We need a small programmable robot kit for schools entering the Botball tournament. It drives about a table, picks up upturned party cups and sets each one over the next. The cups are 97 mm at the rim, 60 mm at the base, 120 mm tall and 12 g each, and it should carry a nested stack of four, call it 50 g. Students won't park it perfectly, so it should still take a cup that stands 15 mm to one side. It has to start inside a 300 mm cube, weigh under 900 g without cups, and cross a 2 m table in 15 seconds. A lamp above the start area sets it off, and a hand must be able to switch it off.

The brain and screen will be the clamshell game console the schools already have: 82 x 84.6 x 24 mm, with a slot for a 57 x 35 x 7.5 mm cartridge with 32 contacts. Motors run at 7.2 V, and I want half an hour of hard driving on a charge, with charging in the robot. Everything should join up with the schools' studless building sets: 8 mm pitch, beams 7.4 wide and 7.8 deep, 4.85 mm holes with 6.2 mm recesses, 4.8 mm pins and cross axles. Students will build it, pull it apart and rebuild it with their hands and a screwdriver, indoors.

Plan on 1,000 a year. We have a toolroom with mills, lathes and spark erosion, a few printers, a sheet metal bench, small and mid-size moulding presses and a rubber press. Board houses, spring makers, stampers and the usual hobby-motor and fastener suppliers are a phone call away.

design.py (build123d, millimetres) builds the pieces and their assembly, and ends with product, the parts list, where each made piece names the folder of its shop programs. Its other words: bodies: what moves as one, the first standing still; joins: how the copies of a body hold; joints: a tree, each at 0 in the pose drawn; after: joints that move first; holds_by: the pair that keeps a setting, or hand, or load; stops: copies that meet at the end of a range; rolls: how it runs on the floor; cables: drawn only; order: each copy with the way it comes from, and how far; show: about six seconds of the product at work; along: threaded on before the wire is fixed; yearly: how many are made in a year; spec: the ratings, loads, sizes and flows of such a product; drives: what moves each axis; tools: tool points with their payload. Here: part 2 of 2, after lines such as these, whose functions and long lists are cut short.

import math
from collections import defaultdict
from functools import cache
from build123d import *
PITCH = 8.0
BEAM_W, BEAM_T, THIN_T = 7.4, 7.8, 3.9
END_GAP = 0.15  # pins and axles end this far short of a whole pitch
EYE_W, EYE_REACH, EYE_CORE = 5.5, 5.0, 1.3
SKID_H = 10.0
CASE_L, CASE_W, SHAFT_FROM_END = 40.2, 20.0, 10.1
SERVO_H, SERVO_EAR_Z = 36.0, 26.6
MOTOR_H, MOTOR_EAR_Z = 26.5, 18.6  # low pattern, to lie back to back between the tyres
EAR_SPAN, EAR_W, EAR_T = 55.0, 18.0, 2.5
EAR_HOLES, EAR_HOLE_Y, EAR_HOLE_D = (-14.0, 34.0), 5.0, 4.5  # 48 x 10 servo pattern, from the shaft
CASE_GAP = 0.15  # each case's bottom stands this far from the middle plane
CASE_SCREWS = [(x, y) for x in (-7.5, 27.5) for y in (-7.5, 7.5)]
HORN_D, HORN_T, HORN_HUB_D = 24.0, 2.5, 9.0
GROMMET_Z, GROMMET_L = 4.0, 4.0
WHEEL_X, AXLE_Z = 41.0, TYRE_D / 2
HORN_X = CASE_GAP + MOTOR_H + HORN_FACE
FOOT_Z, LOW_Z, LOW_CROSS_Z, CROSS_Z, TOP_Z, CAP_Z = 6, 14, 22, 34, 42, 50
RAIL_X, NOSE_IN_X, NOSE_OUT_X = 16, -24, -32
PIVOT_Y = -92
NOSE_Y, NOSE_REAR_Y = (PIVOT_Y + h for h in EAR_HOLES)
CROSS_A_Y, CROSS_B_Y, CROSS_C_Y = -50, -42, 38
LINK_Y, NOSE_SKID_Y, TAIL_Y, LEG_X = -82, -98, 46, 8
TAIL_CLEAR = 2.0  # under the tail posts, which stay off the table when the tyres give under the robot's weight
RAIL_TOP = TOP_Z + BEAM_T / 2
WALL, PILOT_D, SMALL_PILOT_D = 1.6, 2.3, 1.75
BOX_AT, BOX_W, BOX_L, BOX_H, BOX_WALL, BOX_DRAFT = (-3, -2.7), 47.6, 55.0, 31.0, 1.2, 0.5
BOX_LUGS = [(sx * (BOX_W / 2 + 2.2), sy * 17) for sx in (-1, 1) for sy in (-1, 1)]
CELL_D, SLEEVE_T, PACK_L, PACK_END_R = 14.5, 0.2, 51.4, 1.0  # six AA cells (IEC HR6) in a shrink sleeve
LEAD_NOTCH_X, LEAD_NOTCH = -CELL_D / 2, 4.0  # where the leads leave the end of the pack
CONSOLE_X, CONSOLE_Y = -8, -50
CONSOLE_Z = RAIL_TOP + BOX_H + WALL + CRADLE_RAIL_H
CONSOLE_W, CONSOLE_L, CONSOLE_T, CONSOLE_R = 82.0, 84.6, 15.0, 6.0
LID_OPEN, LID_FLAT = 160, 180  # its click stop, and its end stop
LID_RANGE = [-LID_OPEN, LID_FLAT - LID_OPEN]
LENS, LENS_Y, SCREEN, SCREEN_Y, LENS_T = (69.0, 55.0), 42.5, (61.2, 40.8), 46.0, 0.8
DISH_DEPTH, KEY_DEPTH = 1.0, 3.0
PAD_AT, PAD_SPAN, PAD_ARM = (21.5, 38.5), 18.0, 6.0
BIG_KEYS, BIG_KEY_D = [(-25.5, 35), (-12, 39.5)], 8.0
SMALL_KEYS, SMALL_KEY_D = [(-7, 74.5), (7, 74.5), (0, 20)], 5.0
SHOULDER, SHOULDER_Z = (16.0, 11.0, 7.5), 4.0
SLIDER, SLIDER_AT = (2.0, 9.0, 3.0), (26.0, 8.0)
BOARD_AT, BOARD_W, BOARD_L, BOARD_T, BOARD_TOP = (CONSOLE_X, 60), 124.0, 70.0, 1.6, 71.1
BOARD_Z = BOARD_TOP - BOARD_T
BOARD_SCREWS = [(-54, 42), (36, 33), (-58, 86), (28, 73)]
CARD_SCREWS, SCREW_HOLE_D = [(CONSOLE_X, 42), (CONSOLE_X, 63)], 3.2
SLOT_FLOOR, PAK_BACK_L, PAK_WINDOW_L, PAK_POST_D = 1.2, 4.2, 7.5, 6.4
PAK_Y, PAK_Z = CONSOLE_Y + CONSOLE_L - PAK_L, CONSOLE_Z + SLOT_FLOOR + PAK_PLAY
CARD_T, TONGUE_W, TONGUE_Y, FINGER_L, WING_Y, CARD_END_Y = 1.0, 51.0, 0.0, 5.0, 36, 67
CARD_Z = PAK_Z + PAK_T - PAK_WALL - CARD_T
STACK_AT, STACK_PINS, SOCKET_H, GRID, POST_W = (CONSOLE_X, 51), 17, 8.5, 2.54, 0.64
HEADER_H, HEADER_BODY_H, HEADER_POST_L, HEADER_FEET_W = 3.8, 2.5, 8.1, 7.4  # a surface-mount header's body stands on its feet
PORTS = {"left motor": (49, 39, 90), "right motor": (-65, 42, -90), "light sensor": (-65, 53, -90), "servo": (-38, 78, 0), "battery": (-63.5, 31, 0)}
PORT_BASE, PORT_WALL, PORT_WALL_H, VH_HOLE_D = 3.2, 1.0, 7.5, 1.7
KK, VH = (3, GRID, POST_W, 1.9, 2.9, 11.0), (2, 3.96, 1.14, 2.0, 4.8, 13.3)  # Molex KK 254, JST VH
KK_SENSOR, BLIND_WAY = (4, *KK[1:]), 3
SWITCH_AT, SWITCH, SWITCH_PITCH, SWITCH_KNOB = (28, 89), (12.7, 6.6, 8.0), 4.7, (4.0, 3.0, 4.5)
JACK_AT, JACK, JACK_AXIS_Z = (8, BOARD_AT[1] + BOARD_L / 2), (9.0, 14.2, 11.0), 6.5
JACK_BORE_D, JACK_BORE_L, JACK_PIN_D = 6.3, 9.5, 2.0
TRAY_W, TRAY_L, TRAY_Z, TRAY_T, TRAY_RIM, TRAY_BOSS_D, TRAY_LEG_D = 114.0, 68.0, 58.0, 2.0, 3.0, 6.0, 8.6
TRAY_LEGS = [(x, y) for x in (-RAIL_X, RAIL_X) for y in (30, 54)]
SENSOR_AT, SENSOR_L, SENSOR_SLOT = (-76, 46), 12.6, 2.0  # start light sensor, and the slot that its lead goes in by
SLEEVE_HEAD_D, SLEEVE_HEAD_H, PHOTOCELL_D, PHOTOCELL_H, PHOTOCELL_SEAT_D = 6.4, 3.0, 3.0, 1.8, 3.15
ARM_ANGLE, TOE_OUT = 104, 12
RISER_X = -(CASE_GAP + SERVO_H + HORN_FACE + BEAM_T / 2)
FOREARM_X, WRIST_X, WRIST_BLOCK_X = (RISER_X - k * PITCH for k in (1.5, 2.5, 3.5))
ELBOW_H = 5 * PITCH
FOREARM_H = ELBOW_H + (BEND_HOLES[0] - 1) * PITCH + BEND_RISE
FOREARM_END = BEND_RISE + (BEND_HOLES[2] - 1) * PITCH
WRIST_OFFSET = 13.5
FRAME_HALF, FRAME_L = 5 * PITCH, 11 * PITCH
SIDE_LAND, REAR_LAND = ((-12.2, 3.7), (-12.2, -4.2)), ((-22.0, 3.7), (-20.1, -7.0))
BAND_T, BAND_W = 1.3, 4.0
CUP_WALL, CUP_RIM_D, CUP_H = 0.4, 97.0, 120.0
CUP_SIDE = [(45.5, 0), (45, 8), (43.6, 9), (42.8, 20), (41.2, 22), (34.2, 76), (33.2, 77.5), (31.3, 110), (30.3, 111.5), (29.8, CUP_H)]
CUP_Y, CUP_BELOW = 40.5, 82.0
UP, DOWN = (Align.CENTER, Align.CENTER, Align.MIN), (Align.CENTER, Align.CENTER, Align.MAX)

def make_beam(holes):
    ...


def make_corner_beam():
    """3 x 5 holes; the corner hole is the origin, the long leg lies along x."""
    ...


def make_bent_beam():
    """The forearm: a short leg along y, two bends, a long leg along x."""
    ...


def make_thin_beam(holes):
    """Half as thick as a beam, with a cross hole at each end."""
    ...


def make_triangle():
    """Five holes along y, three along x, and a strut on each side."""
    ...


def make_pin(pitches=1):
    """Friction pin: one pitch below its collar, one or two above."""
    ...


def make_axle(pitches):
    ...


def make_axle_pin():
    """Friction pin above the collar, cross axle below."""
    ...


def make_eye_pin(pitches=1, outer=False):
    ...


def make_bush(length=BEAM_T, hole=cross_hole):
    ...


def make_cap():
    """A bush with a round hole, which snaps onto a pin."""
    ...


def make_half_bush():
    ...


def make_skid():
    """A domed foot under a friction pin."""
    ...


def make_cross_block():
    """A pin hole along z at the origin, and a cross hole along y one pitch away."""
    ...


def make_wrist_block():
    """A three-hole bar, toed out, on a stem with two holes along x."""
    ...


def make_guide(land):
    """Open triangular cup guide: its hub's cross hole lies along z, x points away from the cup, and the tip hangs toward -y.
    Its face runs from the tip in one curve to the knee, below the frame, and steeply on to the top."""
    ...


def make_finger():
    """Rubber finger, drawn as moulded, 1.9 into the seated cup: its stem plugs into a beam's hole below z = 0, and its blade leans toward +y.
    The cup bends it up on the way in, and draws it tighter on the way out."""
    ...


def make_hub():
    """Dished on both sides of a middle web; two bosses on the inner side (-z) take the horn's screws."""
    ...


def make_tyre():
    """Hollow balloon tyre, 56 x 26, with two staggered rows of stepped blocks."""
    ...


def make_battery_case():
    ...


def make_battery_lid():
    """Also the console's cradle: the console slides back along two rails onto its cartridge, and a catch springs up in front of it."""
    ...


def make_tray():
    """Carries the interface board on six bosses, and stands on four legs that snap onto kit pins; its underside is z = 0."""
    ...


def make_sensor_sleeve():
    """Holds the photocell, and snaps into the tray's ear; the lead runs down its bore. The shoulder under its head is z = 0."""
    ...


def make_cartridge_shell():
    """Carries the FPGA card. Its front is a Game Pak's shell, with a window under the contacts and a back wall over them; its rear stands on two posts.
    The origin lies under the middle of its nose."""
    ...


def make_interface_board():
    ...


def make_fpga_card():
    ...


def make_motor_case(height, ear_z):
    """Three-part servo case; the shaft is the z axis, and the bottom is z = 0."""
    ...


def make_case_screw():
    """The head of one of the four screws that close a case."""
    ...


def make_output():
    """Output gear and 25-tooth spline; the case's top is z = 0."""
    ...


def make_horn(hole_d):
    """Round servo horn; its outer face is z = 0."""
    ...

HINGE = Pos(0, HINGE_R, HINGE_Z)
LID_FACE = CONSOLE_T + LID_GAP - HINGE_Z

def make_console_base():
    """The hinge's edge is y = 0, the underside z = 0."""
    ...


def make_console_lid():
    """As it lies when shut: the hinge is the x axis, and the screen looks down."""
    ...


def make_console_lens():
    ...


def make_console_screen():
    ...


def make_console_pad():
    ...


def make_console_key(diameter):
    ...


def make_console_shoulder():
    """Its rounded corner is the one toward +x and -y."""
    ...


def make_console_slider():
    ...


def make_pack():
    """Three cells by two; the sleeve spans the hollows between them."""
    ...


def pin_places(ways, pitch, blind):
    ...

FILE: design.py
@cache
def make_port(ways, pitch, post, near, far, height, blind=None):
    """Keyed header: a base, square pins, and a wall that lets the plug in one way round only."""
    with BuildPart() as port:
        with Locations((0, -near - PORT_WALL, 0)):
            Box(ways * pitch, PORT_WALL + near + far, PORT_BASE, align=(Align.CENTER, Align.MIN, Align.MIN))
            Box((ways - 1) * pitch, PORT_WALL - 0.05, PORT_BASE + PORT_WALL_H, align=(Align.CENTER, Align.MIN, Align.MIN))
        with Locations(*pin_places(ways, pitch, blind)):
            Box(post, post, PORT_BASE + PORT_WALL_H - 0.5, align=UP)
    return port.part


@cache
def make_plug(ways, pitch, post, near, far, height, blind=None):
    """Its two ribs straddle the header's wall, so that it can't go on one way aside."""
    with BuildPart() as plug:
        with Locations((0, -near, 0)):
            Box(ways * pitch + 0.4, near + far, height, align=(Align.CENTER, Align.MIN, Align.MIN))
        with Locations(*[(s * (ways * pitch / 2 - 0.2), -near, 0) for s in (-1, 1)]):
            Box(0.8, 2 * PORT_WALL, height / 2, align=UP)
        with Locations(*pin_places(ways, pitch, blind)):
            Box(post - 0.02, post - 0.02, PORT_WALL_H, align=UP, mode=Mode.SUBTRACT)
    return plug.part


def make_stack_socket():
    with BuildPart() as socket:
        Box(STACK_PINS * GRID, 2 * GRID, SOCKET_H, align=UP)
        with Locations((0, 0, SOCKET_H)):
            with GridLocations(GRID, GRID, STACK_PINS, 2):
                Box(POST_W - 0.02, POST_W - 0.02, 6.5, align=DOWN, mode=Mode.SUBTRACT)
    return socket.part


def make_stack_header():
    """Surface-mount: its gull-wing feet lie against z = 0."""
    with BuildPart() as header:
        with Locations((0, 0, -HEADER_H)):
            Box(STACK_PINS * GRID, 2 * GRID, HEADER_BODY_H, align=UP)
        with GridLocations(GRID, GRID, STACK_PINS, 2):
            Box(POST_W, POST_W, HEADER_H + HEADER_POST_L, align=DOWN)
        with GridLocations(GRID, (HEADER_FEET_W + GRID) / 2, STACK_PINS, 2):
            Box(POST_W, (HEADER_FEET_W - GRID) / 2, POST_W, align=DOWN)
    return header.part


def make_stop_switch():
    """Upright slide switch, with its knob at one end of its travel."""
    with BuildPart() as switch:
        Box(*SWITCH, align=UP)
        with Locations((-SWITCH_PITCH / 2, 0, SWITCH[2])):
            Box(*SWITCH_KNOB, align=UP)
    return switch.part


def make_charging_socket():
    """Takes the adapter's plug from +y; its mouth is y = 0."""
    with BuildPart() as jack:
        Box(*JACK, align=(Align.CENTER, Align.MAX, Align.MIN))
        with Locations(Plane((0, 0, JACK_AXIS_Z), z_dir=(0, 1, 0))):
            Cylinder(JACK_BORE_D / 2, JACK_BORE_L, align=DOWN, mode=Mode.SUBTRACT)
            Cylinder(JACK_PIN_D / 2, JACK_BORE_L + 1, align=DOWN)
    return jack.part


def make_light_sensor():
    """A photocell, which looks along z."""
    with BuildPart() as sensor:
        Cylinder(PHOTOCELL_D / 2, PHOTOCELL_H, align=UP)
        chamfer(sensor.edges().filter_by(GeomType.CIRCLE), 0.15)
    return sensor.part


def make_pad_band():
    """A rubber band stretched round the five-hole pad beam."""
    with BuildPart() as band:
        with BuildSketch():
            SlotCenterToCenter(4 * PITCH, BEAM_W + 2 * BAND_T)
            SlotCenterToCenter(4 * PITCH, BEAM_W - 0.15, mode=Mode.SUBTRACT)
        extrude(amount=BAND_W)
    return band.part


def make_corner_band():
    """A small rubber band stretched round one beam, about z."""
    with BuildPart() as band:
        with BuildSketch():
            RectangleRounded(BEAM_W + 2, BEAM_T + 2, 1.2)
            Rectangle(BEAM_W - 0.15, BEAM_T - 0.1, mode=Mode.SUBTRACT)
        extrude(amount=0.8, both=True)
    return band.part


def make_cup():
    """Party cup, mouth down on z = 0."""
    foot = CUP_SIDE[-1][0]
    outside = [*CUP_SIDE, (foot - 5, CUP_H), (foot - 6.5, CUP_H - 2), (0, CUP_H - 2)]
    inside = [*[(r - CUP_WALL, z) for r, z in CUP_SIDE[:-1]], (foot - CUP_WALL, CUP_H - CUP_WALL), (foot - 4.8, CUP_H - CUP_WALL),
              (foot - 6.3, CUP_H - 2 - CUP_WALL), (0, CUP_H - 2 - CUP_WALL)]
    with BuildPart() as cup:
        with BuildSketch(Plane.XZ):
            Polygon(*outside, *reversed(inside), align=None)
            with Locations((CUP_RIM_D / 2 - 1.65, 0.3)):
                Circle(1.65)
        revolve(axis=Axis.Z)
    return cup.part


@cache
def make_button_screw(length):
    """ISO 7380 M4."""
    with BuildPart() as screw:
        with BuildSketch(Plane.XZ):
            with BuildLine():
                Polyline((1.55, 2.2), (0, 2.2), (0, -length), (1.55, -length), (2, 0.45 - length), (2, 0), (3.8, 0), (3.8, 0.35))
                RadiusArc((3.8, 0.35), (1.55, 2.2), -4.4)
            make_face()
        revolve(axis=Axis.Z)
        with BuildSketch(Plane.XY.offset(2.2)):
            RegularPolygon(1.25, 6, major_radius=False)
        extrude(amount=-1.3, mode=Mode.SUBTRACT)
    return screw.part


def make_nut():
    """ISO 10511 M4, with a nylon insert."""
    with BuildPart() as nut:
        with BuildSketch():
            RegularPolygon(3.5, 6, major_radius=False)
        extrude(amount=3.2)
        with Locations((0, 0, 3.2)):
            Cone(3.3, 2.8, 1.8, align=UP)
        Hole(2)
    return nut.part


@cache
def make_tapping_screw(diameter, length):
    head_d, head_h = 1.9 * diameter, 0.83 * diameter
    with BuildPart() as screw:
        with BuildSketch(Plane.XZ):
            Polygon((0, -length), (0.1 * diameter, -length), (diameter / 2, 0.8 * diameter - length), (diameter / 2, 0), (head_d / 2, 0),
                    (head_d / 2, 0.55 * head_h), (head_d / 3, head_h), (0, head_h), align=None)
        revolve(axis=Axis.Z)
        with Locations((0, 0, head_h)):
            Box(diameter, 0.6, head_h, mode=Mode.SUBTRACT)
            Box(0.6, diameter, head_h, mode=Mode.SUBTRACT)
    return screw.part


# ================================================================ where each copy goes, what holds it, and in what order
X, Y, Z = Vector(1, 0, 0), Vector(0, 1, 0), Vector(0, 0, 1)
ARM = Pos(0, PIVOT_Y, AXLE_Z) * Rot(-ARM_ANGLE, 0, 0)
WRIST = ARM * Pos(WRIST_BLOCK_X, -(FOREARM_END + 2 * PITCH + WRIST_OFFSET), FOREARM_H)
FRAME = WRIST * Rot(0, 0, -TOE_OUT) * Pos(0, -FRAME_L, -PITCH)  # origin in the middle of the tip beam
CONSOLE = Pos(CONSOLE_X, CONSOLE_Y, CONSOLE_Z)
LID = CONSOLE * HINGE * Rot(LID_OPEN, 0, 0)
WORLD = Location()

places, joins = defaultdict(list), []


def put(piece, place, how=None, *others):
    """Places the next copy of a piece, joins it to the others, and gives its name."""
    places[piece].append(place)
    copy = f"{piece}-{len(places[piece])}"
    joins.extend([copy, other, how] for other in others)
    return copy


def at(origin, x_dir=X, z_dir=Z, base=WORLD):
    return base * Location(Plane(origin, x_dir=x_dir, z_dir=z_dir))


def turned(base, way):
    return (base * Pos(way)).position - base.position


def step(copies, way=None, travel=20, base=WORLD):
    copies = [copies] if isinstance(copies, str) else list(copies)
    return {"put": copies} if way is None else {"put": copies, "from": [round(v, 6) for v in turned(base, way)], "travel": travel}


def pin(point, *beams, through=(), piece="Black pin", along=Z, slots=None, base=WORLD):
    """A pin with its collar at point. It snaps into the beams at its ends, and its ridges grip those that a long end passes through; that end points along.
    It is stiffest in the direction in which its slots run."""
    copy = put(piece, at(point, slots.cross(along) if slots else Y if along.X else X, along, base), "snap", *beams)
    joins.extend([copy, beam, "press"] for beam in through)
    return copy


def between(lower, upper):
    return (lower + upper) / 2


# ---- lower frame: four rails under three cross beams
low_right, low_left = (put("Grey beam 13", at((s * RAIL_X, CROSS_B_Y, LOW_Z), Y)) for s in (-1, 1))
low_nose_in = put("Grey beam 9", at((NOSE_IN_X, NOSE_Y, LOW_Z), Y))
low_nose_out = put("Grey beam 7", at((NOSE_OUT_X, NOSE_Y, LOW_Z), Y))
low_tie = put("Grey beam 2", at((LEG_X, CROSS_A_Y, LOW_Z), Y))
low_a = put("Dark beam 5", at((NOSE_IN_X, CROSS_A_Y, LOW_CROSS_Z)))
low_b = put("Grey beam 6", at((NOSE_IN_X, CROSS_B_Y, LOW_CROSS_Z)))
low_c = put("Grey beam 5", at((-RAIL_X, CROSS_C_Y, LOW_CROSS_Z)))
LOW_PIN_Z = between(LOW_Z, LOW_CROSS_Z)
rail_pins = [pin((x, CROSS_B_Y, LOW_PIN_Z), rail, low_b) for x, rail in ((NOSE_IN_X, low_nose_in), (-RAIL_X, low_right), (LEG_X, low_tie), (RAIL_X, low_left))]
cross_pins = [pin((x, y, LOW_PIN_Z), rail, cross) for x, y, rail, cross in (
    (NOSE_IN_X, CROSS_A_Y, low_nose_in, low_a), (-RAIL_X, CROSS_C_Y, low_right, low_c), (RAIL_X, CROSS_C_Y, low_left, low_c))]

# ---- upper frame
top_left = put("Black beam 13", at((RAIL_X, CROSS_B_Y, TOP_Z), Y))
top_right = put("White beam 15", at((-RAIL_X, NOSE_REAR_Y, TOP_Z), Y))
top_nose_in = put("Red beam 9", at((NOSE_IN_X, NOSE_Y, TOP_Z), Y))
top_nose_out = put("Red beam 7", at((NOSE_OUT_X, NOSE_Y, TOP_Z), Y))
top_green = put("Green beam 2", at((-PITCH, CROSS_A_Y, TOP_Z), Y))
top_middle = put("Red beam 5", at((0, CROSS_A_Y, TOP_Z), Y))
cross_a = put("Grey beam 5", at((NOSE_IN_X, CROSS_A_Y, CROSS_Z)))
cross_b = put("Grey beam 6", at((NOSE_IN_X, CROSS_B_Y, CROSS_Z)))
PIN_Z = between(CROSS_Z, TOP_Z)
top_pins = [pin((x, CROSS_A_Y, PIN_Z), rail, cross_a) for x, rail in ((NOSE_IN_X, top_nose_in), (-RAIL_X, top_right), (-PITCH, top_green), (0, top_middle))]
top_pins += [pin((x, CROSS_B_Y, PIN_Z), rail, cross_b) for x, rail in ((NOSE_IN_X, top_nose_in), (-PITCH, top_green), (0, top_middle), (RAIL_X, top_left))]
top_pins.append(pin((-RAIL_X, CROSS_B_Y, PIN_Z), cross_b, through=[top_right], piece="Blue long pin"))
link = put("Black link", at((NOSE_OUT_X, LINK_Y, RAIL_TOP + 0.1 + THIN_T / 2)))
link_pins = [pin((x, LINK_Y, between(TOP_Z, CAP_Z)), rail, piece="Red axle pin", along=-Z) for x, rail in ((NOSE_IN_X, top_nose_in), (NOSE_OUT_X, top_nose_out))]
joins += [[p, link, "press"] for p in link_pins]

# ---- motors: eyes screwed to their flanges stand in the rails
caps, motor_steps, motors = [], [], {}
for name, kind, side, shaft_y, long_way, height, rails in (
        ("left motor", "Gearmotor", 1, 0, -Y, MOTOR_H, [(RAIL_X, low_left, top_left)]),
        ("right motor", "Gearmotor", -1, 0, -Y, MOTOR_H, [(-RAIL_X, low_right, top_right)]),
        ("servo", "Servo", -1, PIVOT_Y, Y, SERVO_H, [(NOSE_IN_X, low_nose_in, top_nose_in), (NOSE_OUT_X, low_nose_out, top_nose_out)])):
    seat = at((side * CASE_GAP, shaft_y, AXLE_Z), long_way, side * X)
    case = put(f"{kind} case", seat)
    output = put(f"{kind} output", (at((side * CASE_GAP, 0, 0), Z, side * X, ARM) if kind == "Servo" else seat) * Pos(0, 0, height))
    closing = [put("Servo case screw", seat * Pos(x, y, 1.6)) for x, y in CASE_SCREWS if kind == "Servo"]
    steps = [step([case, output, *closing])]
    for h in EAR_HOLES:
        y, outward = shaft_y + long_way.Y * h, long_way * math.copysign(1, h)
        for (x, low, top), variant, to_flange in zip(rails, ("", "outer "), (side, -side)):
            eyes = [put(f"Black {variant}eye pin", at((x, y, AXLE_Z - EAR_HOLE_Y - EYE_REACH), to_flange * Y, -Z), "snap", low)]
            upper = at((x, y, AXLE_Z + EAR_HOLE_Y + EYE_REACH), -to_flange * Y)
            if y < 0:
                eyes.append(put(f"Grey long {variant}eye pin", upper, "press", top))
                caps.append(put("Grey cap", Pos(x, y, RAIL_TOP + BEAM_T / 2), "snap", eyes[-1]))
            else:  # under the battery case there is no room for a cap
                eyes.append(put("Black eye pin", upper, "snap", top))
            steps.append({"put": eyes, "path": [list(-3 * to_flange * X), list(20 * outward)]})
        head_x = rails[0][0] + side * (EAR_T + (len(rails) - 0.5) * EYE_W)
        steps.append(step([put(f"{kind} screw", at((head_x, y, AXLE_Z + s * EAR_HOLE_Y), Z, side * X)) for s in (-1, 1)], side * X, 35))
    motors[name] = (seat, case, output)
    motor_steps.append({"group": name, "steps": steps})

# ---- legs: the skid under the nose slides on the table; the front post and the tail posts stand clear of it, and catch the robot when it rocks
front_post = put("Black axle 5", Pos(LEG_X, CROSS_A_Y, FOOT_Z - PITCH / 2))
front_spacer, front_cap = (put("Grey half bush", Pos(LEG_X, CROSS_A_Y, z), "press", front_post) for z in (AXLE_Z, CROSS_Z + (BEAM_T + THIN_T) / 2))
skid = pin((NOSE_OUT_X, NOSE_SKID_Y, SKID_H), low_nose_out, piece="Skid")
front_foot = put("Grey cross block", at((LEG_X - PITCH, CROSS_A_Y, LOW_Z - BEAM_T), X, Y), "press", front_post)
tail_posts = [put("Black post axle", Pos(s * RAIL_X, TAIL_Y, TAIL_CLEAR - END_GAP)) for s in (-1, 1)]
tail_feet = [put("Grey cross block", at((s * RAIL_X, TAIL_Y - PITCH, LOW_Z - BEAM_T), Y, X), "press", post) for s, post in zip((-1, 1), tail_posts)]
tail_collars, tail_spacers, tail_props = (
    [put(piece, Pos(s * RAIL_X, TAIL_Y, z), "press", post) for s, post in zip((-1, 1), tail_posts)]
    for piece, z in (("Grey bush", LOW_Z + BEAM_T), ("Grey half bush", AXLE_Z), ("Grey bush", TOP_Z - BEAM_T)))

# ---- wheels
wheels, wheel_steps = {}, []
for name, side in (("left", 1), ("right", -1)):
    seat, case, output = motors[f"{name} motor"]
    face, middle = (seat * Pos(0, 0, x - CASE_GAP) for x in (HORN_X, WHEEL_X))
    horn, hub = put("Wheel horn", face), put("Hub", middle)
    tyre = put("Tyre", middle, "press", hub)
    screws = [put("Hub screw", face * Pos(s * PITCH, 0, -HORN_T) * Rot(180, 0, 0)) for s in (-1, 1)]
    centre = put("Horn screw", face)
    wheels[name] = [output, horn, hub, tyre, *screws, centre]
    wheel_steps += [{"group": f"{name} wheel", "steps": [step(hub), step(tyre, side * X, 30), step(horn, -side * X), step(screws, -side * X)]},
                    step(f"@{name} wheel", side * X, 30), step(centre, side * X, 30)]

# ---- battery and controller
BOX = Pos(*BOX_AT, RAIL_TOP)
battery_case = put("Battery case", BOX, "snap", top_left, top_right)
pack = put("Battery pack", BOX * Pos(0, 0, BOX_WALL + CELL_D + SLEEVE_T))
battery_lid = put("Battery lid", BOX * Pos(0, 0, BOX_H))
lid_screws = [put("Lid screw", BOX * Pos(x, y, BOX_H + WALL)) for x, y in BOX_LUGS]
tray = put("Board tray", Pos(*BOARD_AT, TRAY_Z))
tray_pins = [pin((x, y, between(TOP_Z, CAP_Z)), top_left if x > 0 else top_right, tray) for x, y in TRAY_LEGS]
PHOTOCELL_Z = BOARD_Z + SLEEVE_HEAD_H - PHOTOCELL_H
sleeve = put("Sensor sleeve", Pos(*SENSOR_AT, BOARD_Z) * Rot(0, 0, 90), "snap", tray)
sensor = put("Light sensor", Pos(*SENSOR_AT, PHOTOCELL_Z), "glue", sleeve)  # two-part epoxy, on its back and round its edge
board = put("Interface board", Pos(*BOARD_AT, BOARD_Z))
socket = put("Stack socket", Pos(*STACK_AT, BOARD_TOP), "solder", board)
stop_switch = put("Stop switch", Pos(*SWITCH_AT, BOARD_TOP), "solder", board)
charging_socket = put("Charging socket", Pos(*JACK_AT, BOARD_TOP), "solder", board)
ports, plugs = [], []
for name, (x, y, turn) in PORTS.items():
    spot = Pos(x, y, BOARD_TOP) * Rot(0, 0, turn)
    ports.append(put({"battery": "Battery port", "light sensor": "Sensor port"}.get(name, "Port"), spot, "solder", board))
    plugs.append(put({"battery": "Battery plug", "light sensor": "Sensor plug"}.get(name, "Motor plug"), spot * Pos(0, 0, PORT_BASE), "press", ports[-1]))
board_screws = [put("Board screw", Pos(x, y, BOARD_TOP)) for x, y in BOARD_SCREWS]
shell = put("Cartridge shell", Pos(CONSOLE_X, PAK_Y, PAK_Z))
card = put("FPGA card", Pos(*BOARD_AT, CARD_Z))
header = put("Stack header", Pos(*STACK_AT, CARD_Z), "solder", card)
joins.append([header, socket, "press"])
card_screws = [put("Card screw", Pos(x, y, CARD_Z + CARD_T)) for x, y in CARD_SCREWS]
KEY_Z = CONSOLE_T - KEY_DEPTH
console = [put("Console base", CONSOLE, "snap", battery_lid), put("Console pad", CONSOLE * Pos(*PAD_AT, KEY_Z)),
           *(put("Console key", CONSOLE * Pos(x, y, KEY_Z)) for x, y in BIG_KEYS), *(put("Console small key", CONSOLE * Pos(x, y, KEY_Z)) for x, y in SMALL_KEYS),
           *(put("Console shoulder key", CONSOLE * Pos(s * (CONSOLE_W - SHOULDER[0]) / 2, SHOULDER[1] / 2, SHOULDER_Z + SHOULDER[2] / 2) * Rot(0, 90 - 90 * s, 0)) for s in (-1, 1)),
           *(put("Console slider", CONSOLE * Pos(s * (CONSOLE_W - 1) / 2, *SLIDER_AT)) for s in (-1, 1))]
console_lid = [put("Console lid", LID), put("Console lens", LID * Pos(0, 0, LID_FACE)), put("Console screen", LID * Pos(0, SCREEN_Y, LID_FACE))]

# ---- gripper, in its own frame: x across, y from the tip beam back to the wrist, z toward the cup's base
before_arm = {piece: len(spots) for piece, spots in places.items()}
SIDES, UNDER, GUIDE_Y = (-1, 1), -PITCH / 2, 5 * PITCH
side_beams = [put("Red beam 11", at((s * FRAME_HALF, PITCH, -PITCH), Y, base=FRAME)) for s in SIDES]
corners = [put("Red corner beam", at((s * FRAME_HALF, 0, 0), -s * X, -s * Z, FRAME)) for s in SIDES]
packers = [put("Red beam 3", at((s * FRAME_HALF, FRAME_L - 4 * PITCH, 0), Y, base=FRAME)) for s in SIDES]
rear_inner, rear_outer = (put("Red beam 11", at((-FRAME_HALF, y, 0), base=FRAME)) for y in (FRAME_L - PITCH, FRAME_L))
diagonals = [put(piece, at((s * FRAME_HALF, FRAME_L - 4 * PITCH, PITCH), (-4 * s, 3, 0), base=FRAME)) for s, piece in zip(SIDES, ("White beam 6", "Red beam 6"))]
pad = put("White beam 5", at((-2 * PITCH, 0, -PITCH), base=FRAME))
pad_band = put("Pad band", FRAME * Pos(0, 0, -PITCH - BEAM_T / 2 + 0.2), "press", pad)
finger = put("Grip finger", FRAME * Pos(0, 0, BEAM_T / 2 - PITCH), "press", pad)
corner_bands = [put("Corner band", at((s * 22.2, 0, 0), Y, X, FRAME), "press", corner) for s, corner in zip(SIDES, corners)]
frame_pins, diagonal_pins, pad_pins, guide_pins, guide_steps = [], [], [], [], []
for s, side_beam, corner, packer, diagonal in zip(SIDES, side_beams, corners, packers, diagonals):
    x = s * FRAME_HALF
    frame_pins += [pin((x, k * PITCH, UNDER), side_beam, other, base=FRAME) for k, other in ((1, corner), (2, corner), (8, packer), (10, rear_inner), (11, rear_outer))]
    frame_pins.append(pin((x, FRAME_L - 4 * PITCH, UNDER), side_beam, diagonal, through=[packer], piece="Black long pin", base=FRAME))
    diagonal_pins.append(pin((s * PITCH, FRAME_L - PITCH, -UNDER), rear_inner, diagonal, base=FRAME))
    pad_pins += [pin((s * k * PITCH, 0, UNDER), corner, pad, base=FRAME) for k in (1, 2)]

    # a guide on an axle between two cross blocks; the right axle also carries the outrigger
    axle_x, low, front_y = x + s * PITCH, -2 * PITCH, GUIDE_Y - (2 if s < 0 else 1) * PITCH
    axle = put("Black axle 4" if s < 0 else "Black axle 3", at((axle_x, front_y - PITCH / 2, low), X, Y, FRAME))
    guide = put("Red guide", at((axle_x, GUIDE_Y, low), s * X, -s * Y, FRAME), "press", axle)
    blocks = [put(piece, at((x, y, low), s * X, base=FRAME), "press", axle) for piece, y in (("Grey cross block", front_y), ("Red cross block", GUIDE_Y + PITCH))]
    guide_pins += [pin((x, y, 3 * UNDER), side_beam, block, base=FRAME) for y, block in zip((front_y, GUIDE_Y + PITCH), blocks)]
    steps = [step(axle), step(guide, Y, 30, FRAME), step(blocks[1], Y, 20, FRAME)]
    if s < 0:
        inner, outer = (put(piece, at((axle_x, GUIDE_Y - PITCH + dy, low), -X, Y, FRAME), "press", axle)
                        for piece, dy in (("Red thin beam 7", THIN_T / 2), ("Red thin beam 8", -THIN_T / 2)))
        prongs = [pin((axle_x - k * PITCH, GUIDE_Y - 1.5 * PITCH, low), inner, through=[outer], along=Y, base=FRAME) for k in (4, 5)]
        steps += [step(inner, -Y, 20, FRAME), step(outer, -Y, 20, FRAME), step(prongs, -Y, 20, FRAME)]
    guide_steps.append({"group": "right guide" if s < 0 else "left guide", "steps": [*steps, step(blocks[0], -Y, 20, FRAME)]})

rear_axle = put("Black axle 3", at((-1.5 * PITCH, FRAME_L + PITCH, -PITCH), Y, X, FRAME))
rear_guide = put("Black guide", at((0, FRAME_L + PITCH, -PITCH), Y, X, FRAME), "press", rear_axle)
rear_blocks = [put("Grey cross block", at((s * PITCH, FRAME_L, -PITCH), Y, base=FRAME), "press", rear_axle) for s in SIDES]
guide_steps.append({"group": "rear guide", "steps": [step(rear_axle), step(rear_guide, X, 30, FRAME), *(step(b, s * X, 20, FRAME) for s, b in zip(SIDES, rear_blocks))]})
wrist_block = put("Wrist block", WRIST)
wrist_pins = [pin((s * PITCH, FRAME_L, -UNDER), wrist_block, block, through=[rear_outer], piece="Blue long pin", along=-Z, base=FRAME) for s, block in zip(SIDES, rear_blocks)]
cup = put("Cup", FRAME * Pos(0, CUP_Y, -CUP_BELOW))

# ---- arm, in its own frame: the origin is the pivot, -y forward and z up when the gripper is level
wrist_beam = put("White beam 5", at((WRIST_X, 2 * PITCH - FOREARM_END, FOREARM_H), -Y, X, ARM))
wrist_cheek = put("Black beam 2", at((FOREARM_X, -FOREARM_END - PITCH, FOREARM_H), -Y, X, ARM))
forearm = put("Red bent beam", at((FOREARM_X, 0, ELBOW_H), -Y, -X, ARM))
riser = put("Red beam 10", at((RISER_X, 0, ELBOW_H + 2 * PITCH), -Z, X, ARM))
stem_pins = [pin((between(WRIST_X, WRIST_BLOCK_X), -FOREARM_END - k * PITCH, FOREARM_H), wrist_block, wrist_cheek, through=[wrist_beam], piece="Black long pin", along=X, base=ARM) for k in (1, 2)]
forearm_pins = [pin((between(FOREARM_X, WRIST_X), k * PITCH - FOREARM_END, FOREARM_H), wrist_beam, forearm, piece=piece, along=X, base=ARM)
                for k, piece in enumerate(("Blue pin", "Black pin", "Black pin"))]
elbow_plates = [put("Red thin beam 5", at((RISER_X - 0.75 * PITCH, 0, ELBOW_H - 2 * PITCH), Z, X, ARM)), put("Red triangle", at((RISER_X + 0.75 * PITCH, 0, ELBOW_H), -Y, X, ARM))]
# The lift's moment crosses the elbow on a solid axle and two pins whose slots lie along the load; a second axle ties both plates to the riser.
elbow_pins = [pin((FOREARM_X + PITCH / 2, 0, ELBOW_H + k * PITCH), forearm, elbow_plates[1], through=[elbow_plates[0], riser], piece="Black long pin", along=X, slots=Y, base=ARM) for k in (0, 1)]
elbow_axles = [put(f"Black axle {pitches}", at((RISER_X + PITCH, 0, ELBOW_H + k * PITCH), Y, -X, ARM), "press", elbow_plates[0]) for pitches, k in ((3, 2), (2, -2))]
HORN = at((RISER_X + BEAM_T / 2, 0, 0), Z, -X, ARM)
servo_output = motors["servo"][2]
arm_horn = put("Arm horn", HORN)
arm_screws = [put("Arm screw", HORN * Pos(s * PITCH, 0, -HORN_T) * Rot(180, 0, 0)) for s in SIDES]
arm_nuts = [put("Nut", HORN * Pos(s * PITCH, 0, BEAM_T)) for s in SIDES]
arm_centre = put("Horn screw", HORN)
arm = [servo_output, *(f"{piece}-{k + 1}" for piece, spots in places.items() for k in range(before_arm.get(piece, 0), len(spots)))]

order = [
    *motor_steps,
    step(low_b), step(rail_pins, -Z), step([low_right, low_left, low_nose_in, low_tie], -Z), step(cross_pins, Z), step([low_a, low_c], Z),
    step("@left motor", Z, 40), step("@right motor", Z, 40), step("@servo", Z, 40), step(low_nose_out, -Z),
    {"group": "front post", "steps": [step(front_post), step(front_spacer, Z, 30)]}, step("@front post", Z, 40),
    *({"group": f"tail post {k + 1}", "steps": [step(tail_posts[k]), step(tail_spacers[k], Z, 30), step(tail_collars[k], -Z, 30), step(tail_props[k], Z)]} for k in (0, 1)),
    step("@tail post 1", Z, 40), step("@tail post 2", Z, 40), step([skid, front_foot, *tail_feet], -Z),
    {"group": "upper frame", "steps": [step([cross_a, cross_b]), step(top_pins, Z), step([top_left, top_right, top_nose_in, top_green, top_middle], Z, 25)]},
    step("@upper frame", Z, 30), step(top_nose_out, Z), step([*caps, front_cap], Z), step(link_pins, Z), step(link, Z),
    *wheel_steps,
    step(battery_case, Z), step(pack, Z, 40), step(battery_lid, Z), step(lid_screws, Z),
    {"group": "start sensor", "steps": [step(sleeve), step(sensor, Z)]},  # delivered glued together
    step(tray_pins, Z), step(tray, Z, 45), step("@start sensor", Z),
    {"group": "interface", "steps": [step(board), step([socket, *ports, stop_switch, charging_socket], Z)]}, step("@interface", Z, 30), step(board_screws, Z),
    {"group": "cartridge", "steps": [step(card), step(header, -Z), {"put": [shell], "path": [[0, -PAK_BACK_L, 0], [0, 0, -25]]}]},
    step("@cartridge", Z, 30), step(card_screws, Z, 35), step(plugs, Z),
    {"group": "console", "steps": [step(console + console_lid)]}, step("@console", -Y, 90),
    *guide_steps,
    {"group": "arm horn", "steps": [step(riser), step(arm_horn, X), step(arm_screws, X, 25), step(arm_nuts, -X)]},  # delivered bolted together
    {"group": "arm", "steps": [
        step(side_beams), step(frame_pins, Z, 20, FRAME), step([*corners, *packers, rear_inner, rear_outer], Z, 25, FRAME),
        step(diagonal_pins + wrist_pins, Z, 25, FRAME), step([*diagonals, wrist_block], Z, 20, FRAME),
        {"put": corner_bands, "in_place": "wound"}, step(pad_pins + guide_pins, -Z, 20, FRAME), step(pad, -Z, 20, FRAME), step(pad_band, -Z, 20, FRAME), step(finger, Z, 20, FRAME),
        *(step("@" + group["group"], -Z, 20, FRAME) for group in guide_steps),
        step(stem_pins, X), step(wrist_beam, X, 25), step([wrist_cheek, *forearm_pins], X), step(forearm, X), step(elbow_pins, X),
        step(elbow_plates[0], X), step("@arm horn", X), step(elbow_plates[1], X), step(elbow_axles, X, 30)]},
    step("@arm", -X, 60), step(arm_centre, -X, 30), step(cup, -Z, 130, FRAME),
]

# Supply and signals:
#   VM      7.2 V, six NiMH cells with a resettable fuse in the pack; 3 A fuse, reverse guard, slide switch (the stop): four transistor bridges and both regulators
#   VSERVO  5 V from a TPS5430 through a 1.5 A resettable fuse, on copper for 3 A: the servo ports and the expansion connector
#   +3V3    AP63203 straight from VM, 0.3 A: converters, sensor ports and the FPGA card (2.5 V core made there)
#   VROM    3.1 V, 30 mA, through a Schottky diode each from +3V3 and from the console's 3.3 V: the card's parallel flash
#   charger 12 V wall adapter, through a diode and 23 ohm: 0.14 to 0.24 A; converter U5 reads VM on its last input, and the console shows it
#   left gearmotor   0.9 A stalled, bridge 0, back-EMF to converter U6, white lead to the left motor port
#   right gearmotor  0.9 A stalled, bridge 2, back-EMF to converter U6, white lead to the right motor port
#   arm servo        1 A stalled, VSERVO and an FPGA pulse through 330 ohm, orange lead to servo port 0; its potentiometer is inside it
#   light sensor     analogue port 0 of converter U5, dark lead with the red four-way plug
#   console          its own cell; 32 contacts to the FPGA card, whose parallel flash it runs from
LEAD_X, LEAD_EXIT = CASE_GAP + GROMMET_Z, SHAFT_FROM_END + GROMMET_L
PACK_LEAD_X, PACK_LEAD_Z = BOX_AT[0] + LEAD_NOTCH_X, RAIL_TOP + BOX_H - LEAD_NOTCH / 2


def lead(diameter, colours, port, *points):
    """The cores of a flat lead, side by side through points (x, y, z, way) and down into the ways of the plug on a port."""
    x, y, turn = PORTS[port]
    across = X.rotate(Axis.Z, turn)
    ways, spacing, *_, height = {"battery": VH, "light sensor": KK_SENSOR}.get(port, KK)
    stations = [(Vector(x, y, BOARD_TOP + PORT_BASE + height), -Z, across * spacing * (ways - 1) / (len(colours) - 1))]
    for *spot, way in reversed(points):
        way = Vector(way).normalized()
        across = (across - way * across.dot(way)).normalized()
        stations.insert(0, (Vector(spot), way, across * (diameter + 0.05)))
    return [{"d": diameter, "finish": f"{colour} plastic",
             "through": [["chassis", [round(v, 2) for v in spot + pitch * (k - (len(colours) - 1) / 2)], [round(v, 3) for v in way]] for spot, way, pitch in stations]}
            for k, colour in enumerate(colours)]


cables = [
    *lead(1.5, ["white", "white"], "left motor", (LEAD_X, LEAD_EXIT, AXLE_Z, Y), (LEAD_X, 40, 32, (0, 1, 0.3)), (14, 72, 44, (1, 1, 0.3)), (50, 86, 50, X),
          (70, 72, 55, (0.3, -1, 0.5)), (67, 48, 85, (-0.3, -0.5, 1)), (57, 41, 98, (-1, -0.2, 0))),
    *lead(1.5, ["white", "white"], "right motor", (-LEAD_X, LEAD_EXIT, AXLE_Z, Y), (-LEAD_X, 40, 32, (0, 1, 0.3)), (-16, 72, 44, (-1, 1, 0.3)), (-62, 80, 52, (-1, 0, 0.3)),
          (-77, 72, 72, (0, -0.5, 1)), (-79, 52, 95, (0, -1, 0.5)), (-72, 42, 98, (1, -0.3, 0))),
    *lead(1.1, ["#5a3420", "#c8402a", "#e89a3c"], "servo", (-LEAD_X, PIVOT_Y - LEAD_EXIT, AXLE_Z, -Y), (2, -115, 19, (1, -0.2, -1)), (14, -104, 15, (0.6, 1, 0.1)),
          (22, -72, 27, (0, 1, 0.5)), (8, -46, 52, (-0.8, 0.6, 0.6)), (-20, -37, 62, (-1, 0, 0.1)), (-36, -22, 65, Y), (-40, 10, 66, (-0.3, 1, 0.2)),
          (-53, 26, 80, (-0.2, 0.6, 1)), (-53, 42, 93, (0, 1, 0.3)), (-45, 68, 97, (0.5, 1, 0))),
    *lead(1.2, ["dark grey", "dark grey"], "light sensor", (*SENSOR_AT, PHOTOCELL_Z, -Z), (*SENSOR_AT, BOARD_Z - SENSOR_L, -Z), (-82, 38, 47, (-0.6, -1, 0)),
          (-88, 28, 68, Z), (-82, 42, 100, (0.4, 0.7, 0.5)), (-71, 52, 100, (1, 0.3, -0.5))),
    *lead(1.6, ["black", "red"], "battery", (PACK_LEAD_X, BOX_AT[1] - PACK_L / 2, PACK_LEAD_Z, -Y), (PACK_LEAD_X, -32, PACK_LEAD_Z, -Y), (-22, -41, 72, -X),
          (-38, -26, 73, (-0.4, 1, 0)), (-48, 0, 74, (-0.5, 1, 0.1)), (-57, 13, 82, (-0.5, 0.6, 0.8)), (-62, 22, 96, (-0.2, 1, 0.5))),
]

if __name__ == "__main__":
    def copies(piece, shape):
        return [place * shape for place in places[piece]]

    corner_beam, cross_block, output_shape = make_corner_beam(), make_cross_block(), make_output()
    assembly = Compound(children=[
        *copies("Black beam 2", make_beam(2)),  # Black beam 2
        *copies("Green beam 2", make_beam(2)),  # Green beam 2
        *copies("Grey beam 2", make_beam(2)),  # Grey beam 2
        *copies("Red beam 3", make_beam(3)),  # Red beam 3
        *copies("Dark beam 5", make_beam(5)),  # Dark beam 5
        *copies("Grey beam 5", make_beam(5)),  # Grey beam 5
        *copies("Red beam 5", make_beam(5)),  # Red beam 5
        *copies("White beam 5", make_beam(5)),  # White beam 5
        *copies("Grey beam 6", make_beam(6)),  # Grey beam 6
        *copies("Red beam 6", make_beam(6)),  # Red beam 6
        *copies("White beam 6", make_beam(6)),  # White beam 6
        *copies("Grey beam 7", make_beam(7)),  # Grey beam 7
        *copies("Red beam 7", make_beam(7)),  # Red beam 7
        *copies("Grey beam 9", make_beam(9)),  # Grey beam 9
        *copies("Red beam 9", make_beam(9)),  # Red beam 9
        *copies("Red beam 10", make_beam(10)),  # Red beam 10
        *copies("Red beam 11", make_beam(11)),  # Red beam 11
        *copies("Black beam 13", make_beam(13)),  # Black beam 13
        *copies("Grey beam 13", make_beam(13)),  # Grey beam 13
        *copies("White beam 15", make_beam(15)),  # White beam 15
        *copies("Red corner beam", corner_beam),  # Red corner beam
        *copies("Red bent beam", make_bent_beam()),  # Red bent beam
        *copies("Black link", make_thin_beam(2)),  # Black link
        *copies("Red thin beam 5", make_thin_beam(5)),  # Red thin beam 5

        *copies("Red thin beam 7", make_thin_beam(7)),  # Red thin beam 7
        *copies("Red thin beam 8", make_thin_beam(8)),  # Red thin beam 8
        *copies("Red triangle", make_triangle()),  # Red triangle
        *copies("Black pin", make_pin(1)),  # Black pin
        *copies("Blue pin", make_pin(1)),  # Blue pin
        *copies("Black long pin", make_pin(2)),  # Black long pin
        *copies("Blue long pin", make_pin(2)),  # Blue long pin
        *copies("Red axle pin", make_axle_pin()),  # Red axle pin
        *copies("Black eye pin", make_eye_pin(1)),  # Black eye pin
        *copies("Grey long eye pin", make_eye_pin(2)),  # Grey long eye pin
        *copies("Black outer eye pin", make_eye_pin(1, True)),  # Black outer eye pin
        *copies("Grey long outer eye pin", make_eye_pin(2, True)),  # Grey long outer eye pin
        *copies("Grey cap", make_cap()),  # Grey cap
        *copies("Black axle 2", make_axle(2)),  # Black axle 2
        *copies("Black axle 3", make_axle(3)),  # Black axle 3
        *copies("Black axle 4", make_axle(4)),  # Black axle 4
        *copies("Black axle 5", make_axle(5)),  # Black axle 5
        *copies("Black post axle", make_axle(5.5)),  # Black post axle
        *copies("Grey bush", make_bush()),  # Grey bush
        *copies("Grey half bush", make_half_bush()),  # Grey half bush
        *copies("Skid", make_skid()),  # Skid
        *copies("Grey cross block", cross_block),  # Grey cross block
        *copies("Red cross block", cross_block),  # Red cross block
        *copies("Wrist block", make_wrist_block()),  # Wrist block
        *copies("Red guide", make_guide(SIDE_LAND)),  # Red guide
        *copies("Black guide", make_guide(REAR_LAND)),  # Black guide
        *copies("Grip finger", make_finger()),  # Grip finger
        *copies("Hub", make_hub()),  # Hub
        *copies("Tyre", make_tyre()),  # Tyre
        *copies("Battery case", make_battery_case()),  # Battery case
        *copies("Battery lid", make_battery_lid()),  # Battery lid
        *copies("Board tray", make_tray()),  # Board tray
        *copies("Sensor sleeve", make_sensor_sleeve()),  # Sensor sleeve
        *copies("Cartridge shell", make_cartridge_shell()),  # Cartridge shell
        *copies("Interface board", make_interface_board()),  # Interface board
        *copies("FPGA card", make_fpga_card()),  # FPGA card
        *copies("Gearmotor case", make_motor_case(MOTOR_H, MOTOR_EAR_Z)),  # Gearmotor case
        *copies("Gearmotor output", output_shape),  # Gearmotor output
        *copies("Servo case", make_motor_case(SERVO_H, SERVO_EAR_Z)),  # Servo case
        *copies("Servo output", output_shape),  # Servo output
        *copies("Servo case screw", make_case_screw()),  # Servo case screw
        *copies("Wheel horn", make_horn(2.4)),  # Wheel horn
        *copies("Arm horn", make_horn(4.2)),  # Arm horn
        *copies("Console base", make_console_base()),  # Console base
        *copies("Console lid", make_console_lid()),  # Console lid
        *copies("Console lens", make_console_lens()),  # Console lens
        *copies("Console screen", make_console_screen()),  # Console screen
        *copies("Console pad", make_console_pad()),  # Console pad
        *copies("Console key", make_console_key(BIG_KEY_D)),  # Console key
        *copies("Console small key", make_console_key(SMALL_KEY_D)),  # Console small key
        *copies("Console shoulder key", make_console_shoulder()),  # Console shoulder key
        *copies("Console slider", make_console_slider()),  # Console slider
        *copies("Battery pack", make_pack()),  # Battery pack
        *copies("Port", make_port(*KK)),  # Port
        *copies("Sensor port", make_port(*KK_SENSOR, BLIND_WAY)),  # Sensor port
        *copies("Battery port", make_port(*VH)),  # Battery port
        *copies("Motor plug", make_plug(*KK)),  # Motor plug
        *copies("Sensor plug", make_plug(*KK_SENSOR, BLIND_WAY)),  # Sensor plug
        *copies("Battery plug", make_plug(*VH)),  # Battery plug
        *copies("Stack socket", make_stack_socket()),  # Stack socket
        *copies("Stack header", make_stack_header()),  # Stack header
        *copies("Stop switch", make_stop_switch()),  # Stop switch
        *copies("Charging socket", make_charging_socket()),  # Charging socket
        *copies("Light sensor", make_light_sensor()),  # Light sensor
        *copies("Pad band", make_pad_band()),  # Pad band
        *copies("Corner band", make_corner_band()),  # Corner band
        *copies("Cup", make_cup()),  # Cup
        *copies("Gearmotor screw", make_tapping_screw(3.5, 9.5)),  # Gearmotor screw
        *copies("Servo screw", make_tapping_screw(3.5, 16)),  # Servo screw
        *copies("Arm screw", make_button_screw(16)),  # Arm screw
        *copies("Nut", make_nut()),  # Nut
        *copies("Horn screw", make_tapping_screw(2.2, 6.5)),  # Horn screw
        *copies("Lid screw", make_tapping_screw(2.2, 6.5)),  # Lid screw
        *copies("Hub screw", make_tapping_screw(2.2, 8)),  # Hub screw
        *copies("Board screw", make_tapping_screw(2.9, 9.5)),  # Board screw
        *copies("Card screw", make_tapping_screw(2.9, 25)),  # Card screw
    ])

COLOURS = {"Red": "#d22f2f plastic", "Black": "black plastic", "Grey": "#c4c7cc plastic", "Dark": "#7d8188 plastic", "White": "white plastic",
           "Green": "#2f8a4a plastic", "Blue": "#3f7fdc plastic"}
GEARMOTOR = "DC gearmotor 7.2 V 0.9 A in a low servo case 40 x 20 x 26.5, 250:1, 60 rpm, 0.3 N m"
SERVO = "standard hobby servo 40 x 20 x 36, 5 V 1 A, 280:1, 0.33 N m"
GAME_CONSOLE = "clamshell game console 82 x 84.6 x 24 with torque hinge"
KEY_GREY = "#77787a plastic"


def kit_element(name):
    """A moulded element that is named by its colour and its shape; all colours of one shape share a mould."""
    colour, shape = name.split(" ", 1)
    return {"folder": shape.replace(" ", "_"), "material": "acetal (POM)" if "pin" in shape or "axle" in shape else "ABS", "finish": COLOURS[colour]}


def bought(what, finish, material, grams, **more):
    return {"bought": what, "finish": finish, "material": material, "grams": grams, **more}


product = {
    "name": "Botball cup collector with controller",
    "yearly": 1000,
    "pieces": {
        **{name: kit_element(name) for name in places if name.split()[0] in COLOURS},
        "Black guide": {"folder": "rear_guide", "material": "ABS", "finish": COLOURS["Black"]},
        "Grip finger": {"folder": "grip_finger", "material": "rubber NR", "finish": "#e6dcc4 rubber"},  # 75 Shore A
        "Skid": {"folder": "skid", "material": "acetal (POM)", "finish": COLOURS["Grey"]},
        "Wrist block": {"folder": "wrist_block", "material": "ABS", "finish": COLOURS["Black"]},
        "Hub": {"folder": "hub", "material": "ABS", "finish": COLOURS["White"]},
        "Tyre": {"folder": "tyre", "material": "rubber NR", "finish": "black rubber"},  # 70 Shore A
        "Battery case": {"folder": "battery_case", "material": "ABS", "finish": COLOURS["Grey"]},
        "Battery lid": {"folder": "battery_lid", "material": "ABS", "finish": COLOURS["Grey"]},
        "Board tray": {"folder": "board_tray", "material": "ABS", "finish": COLOURS["Black"]},
        "Sensor sleeve": {"folder": "sensor_sleeve", "material": "ABS", "finish": COLOURS["Black"]},
        "Cartridge shell": {"folder": "cartridge_shell", "material": "ABS", "finish": COLOURS["Black"]},
        "Interface board": {"folder": "interface_board", "material": "FR4", "finish": "#2f7d4f plastic"},
        "FPGA card": {"folder": "fpga_card", "material": "FR4", "finish": "white plastic"},
        "Gearmotor case": bought(GEARMOTOR, "black plastic", "ABS", 35),
        "Gearmotor output": bought(GEARMOTOR, "white plastic", "PA6", 1.2),
        "Servo case": bought(SERVO, "black plastic", "ABS", 41),
        "Servo output": bought(SERVO, "white plastic", "PA6", 1.2),
        "Servo case screw": bought(SERVO, "zinc steel", "steel", 0.1),
        "Wheel horn": bought("round servo horn 24 mm, 25 teeth, 2.4 holes", "black plastic", "PA6", 1.4),
        "Arm horn": bought("round servo horn 24 mm, 25 teeth, 4.2 holes", "black plastic", "PA6", 1.4),
        "Console base": bought(GAME_CONSOLE, "#2c2b29 plastic", "ABS", 94),
        "Console lid": bought(GAME_CONSOLE, "#2c2b29 plastic", "ABS", 42),
        "Console lens": bought(GAME_CONSOLE, "black plastic", "acrylic", 1.2),
        "Console screen": bought(GAME_CONSOLE, "#8b8890 plastic", "acrylic", 2.4),
        "Console pad": bought(GAME_CONSOLE, KEY_GREY, "ABS", 0.7),
        "Console key": bought(GAME_CONSOLE, KEY_GREY, "ABS", 0.2),
        "Console small key": bought(GAME_CONSOLE, KEY_GREY, "ABS", 0.1),
        "Console shoulder key": bought(GAME_CONSOLE, KEY_GREY, "ABS", 0.9),
        "Console slider": bought(GAME_CONSOLE, KEY_GREY, "ABS", 0.1),
        "Battery pack": bought("NiMH battery pack 7.2 V 2000 mAh, six AA cells, sleeved, with a 3.5 A resettable fuse", "#2f8a4a plastic", "steel", 165),
        "Port": bought("keyed header KK 254, 3-way 2.54 mm 4 A", "black plastic", "PA6", 0.4),
        "Sensor port": bought("keyed header KK 254, 4-way 2.54 mm 4 A, third pin left out", "black plastic", "PA6", 0.5),
        "Battery port": bought("keyed header VH, 2-way 3.96 mm 10 A", "white plastic", "PA6", 0.6),
        "Motor plug": bought("keyed plug KK 254, 3-way 2.54 mm 4 A", "black plastic", "PA6", 0.6),
        "Sensor plug": bought("keyed plug KK 254, 4-way 2.54 mm 4 A, red, polarising key in the third way", COLOURS["Red"], "PA6", 0.7),
        "Battery plug": bought("keyed plug VH, 2-way 3.96 mm 10 A", "white plastic", "PA6", 0.9),
        "Stack socket": bought("pin socket 2 x 17, 2.54 mm", "black plastic", "PBT-GF30", 2.8),
        "Stack header": bought("pin header 2 x 17, 2.54 mm, surface mount, 8.1 mm posts", "black plastic", "PBT-GF30", 2.2),
        "Stop switch": bought("slide switch, upright, one changeover pole, 4.7 mm pin pitch, 6 A 28 V DC", "black plastic", "PA6", 2),
        "Charging socket": bought("DC socket 5.5 x 2.1, right-angle, for a board", "black plastic", "PA6", 2),
        "Light sensor": bought("photocell 3 mm, 10 to 20 kilohm at 10 lux", "#8a6a4a plastic", "ceramic", 0.1),
        "Pad band": bought("rubber band 4 x 1.3", "#d9b27c rubber", "rubber NR", 0.5),
        "Corner band": bought("rubber band 1.6 x 1", "#d9b27c rubber", "rubber NR", 0.1),
        "Cup": bought("party cup 16 oz", "#3f7fe0 plastic", "PS", 12, inside="#e4ebf5 plastic", prop=True, flexible=True),
        "Gearmotor screw": {"bought": "TAPPING 3.5x9.5", "finish": "zinc steel"},
        "Servo screw": {"bought": "TAPPING 3.5x16", "finish": "zinc steel"},
        "Arm screw": {"bought": "ISO7380 M4x16", "finish": "zinc steel"},
        "Nut": {"bought": "ISO10511 M4"},
        "Horn screw": {"bought": "TAPPING 2.2x6.5"},
        "Lid screw": {"bought": "TAPPING 2.2x6.5"},
        "Hub screw": {"bought": "TAPPING 2.2x8"},
        "Board screw": {"bought": "TAPPING 2.9x9.5"},
        "Card screw": {"bought": "TAPPING 2.9x25"},
    },
    "bodies": {"chassis": [low_b], "left wheel": wheels["left"], "right wheel": wheels["right"], "arm": arm, "lid": console_lid},
    "joins": joins,
    "joints": [
        {"name": "left wheel", "type": "hinge", "on": "chassis", "moves": "left wheel", "at": [WHEEL_X, 0, AXLE_Z], "axis": [1, 0, 0]},
        {"name": "right wheel", "type": "hinge", "on": "chassis", "moves": "right wheel", "at": [-WHEEL_X, 0, AXLE_Z], "axis": [1, 0, 0]},
        # The controller's limits, within the servo's 180 degrees. The cup meets the table at -107; the rest of the way wedges the frame onto it.
        {"name": "lift", "type": "hinge", "on": "chassis", "moves": "arm", "at": [-SERVO_H, PIVOT_Y, AXLE_Z], "axis": [-1, 0, 0], "range": [-115, 0]},
        {"name": "lid", "type": "hinge", "on": "chassis", "moves": "lid", "at": list((CONSOLE * HINGE).position), "axis": [1, 0, 0], "range": LID_RANGE,
         "after": {"lift": -90}, "holds_by": [console[0], console_lid[0]]},
    ],
    "stops": [{"joint": "lid", "at": angle, "between": [console_lid[0], console[0]]} for angle in LID_RANGE],
    "drives": [
        {"joint": "left wheel", "by": list(motors["left motor"][1:]), "rated": 0.15, "peak": 0.3, "speed": 360},
        {"joint": "right wheel", "by": list(motors["right motor"][1:]), "rated": 0.15, "peak": 0.3, "speed": 360},
        {"joint": "lift", "by": list(motors["servo"][1:]), "rated": 0.2, "peak": 0.33, "speed": 260},
    ],
    "tools": [{"on": rear_inner, "at": list((FRAME * Pos(0, CUP_Y, 0)).position), "payload_kg": 0.05}],
    "rolls": {"along": [0, -1, 0], "wheels": [["left wheel", wheels["left"][3]], ["right wheel", wheels["right"][3]]]},
    "cables": cables,
    "order": order,
    "show": [{"move": {"roll": 170}, "seconds": 1.2}, {"move": {"lift": -88}, "seconds": 1.2}, {"move": {"lift": -106, "roll": 150}, "seconds": 0.8},
             {"move": {"lift": -60}, "seconds": 0.9}, {"move": {"roll": 0}, "seconds": 1.1}, {"move": {"lift": 0}, "seconds": 1.0}],
    "spec": {"grams": 780, "volts": 7.2},
}
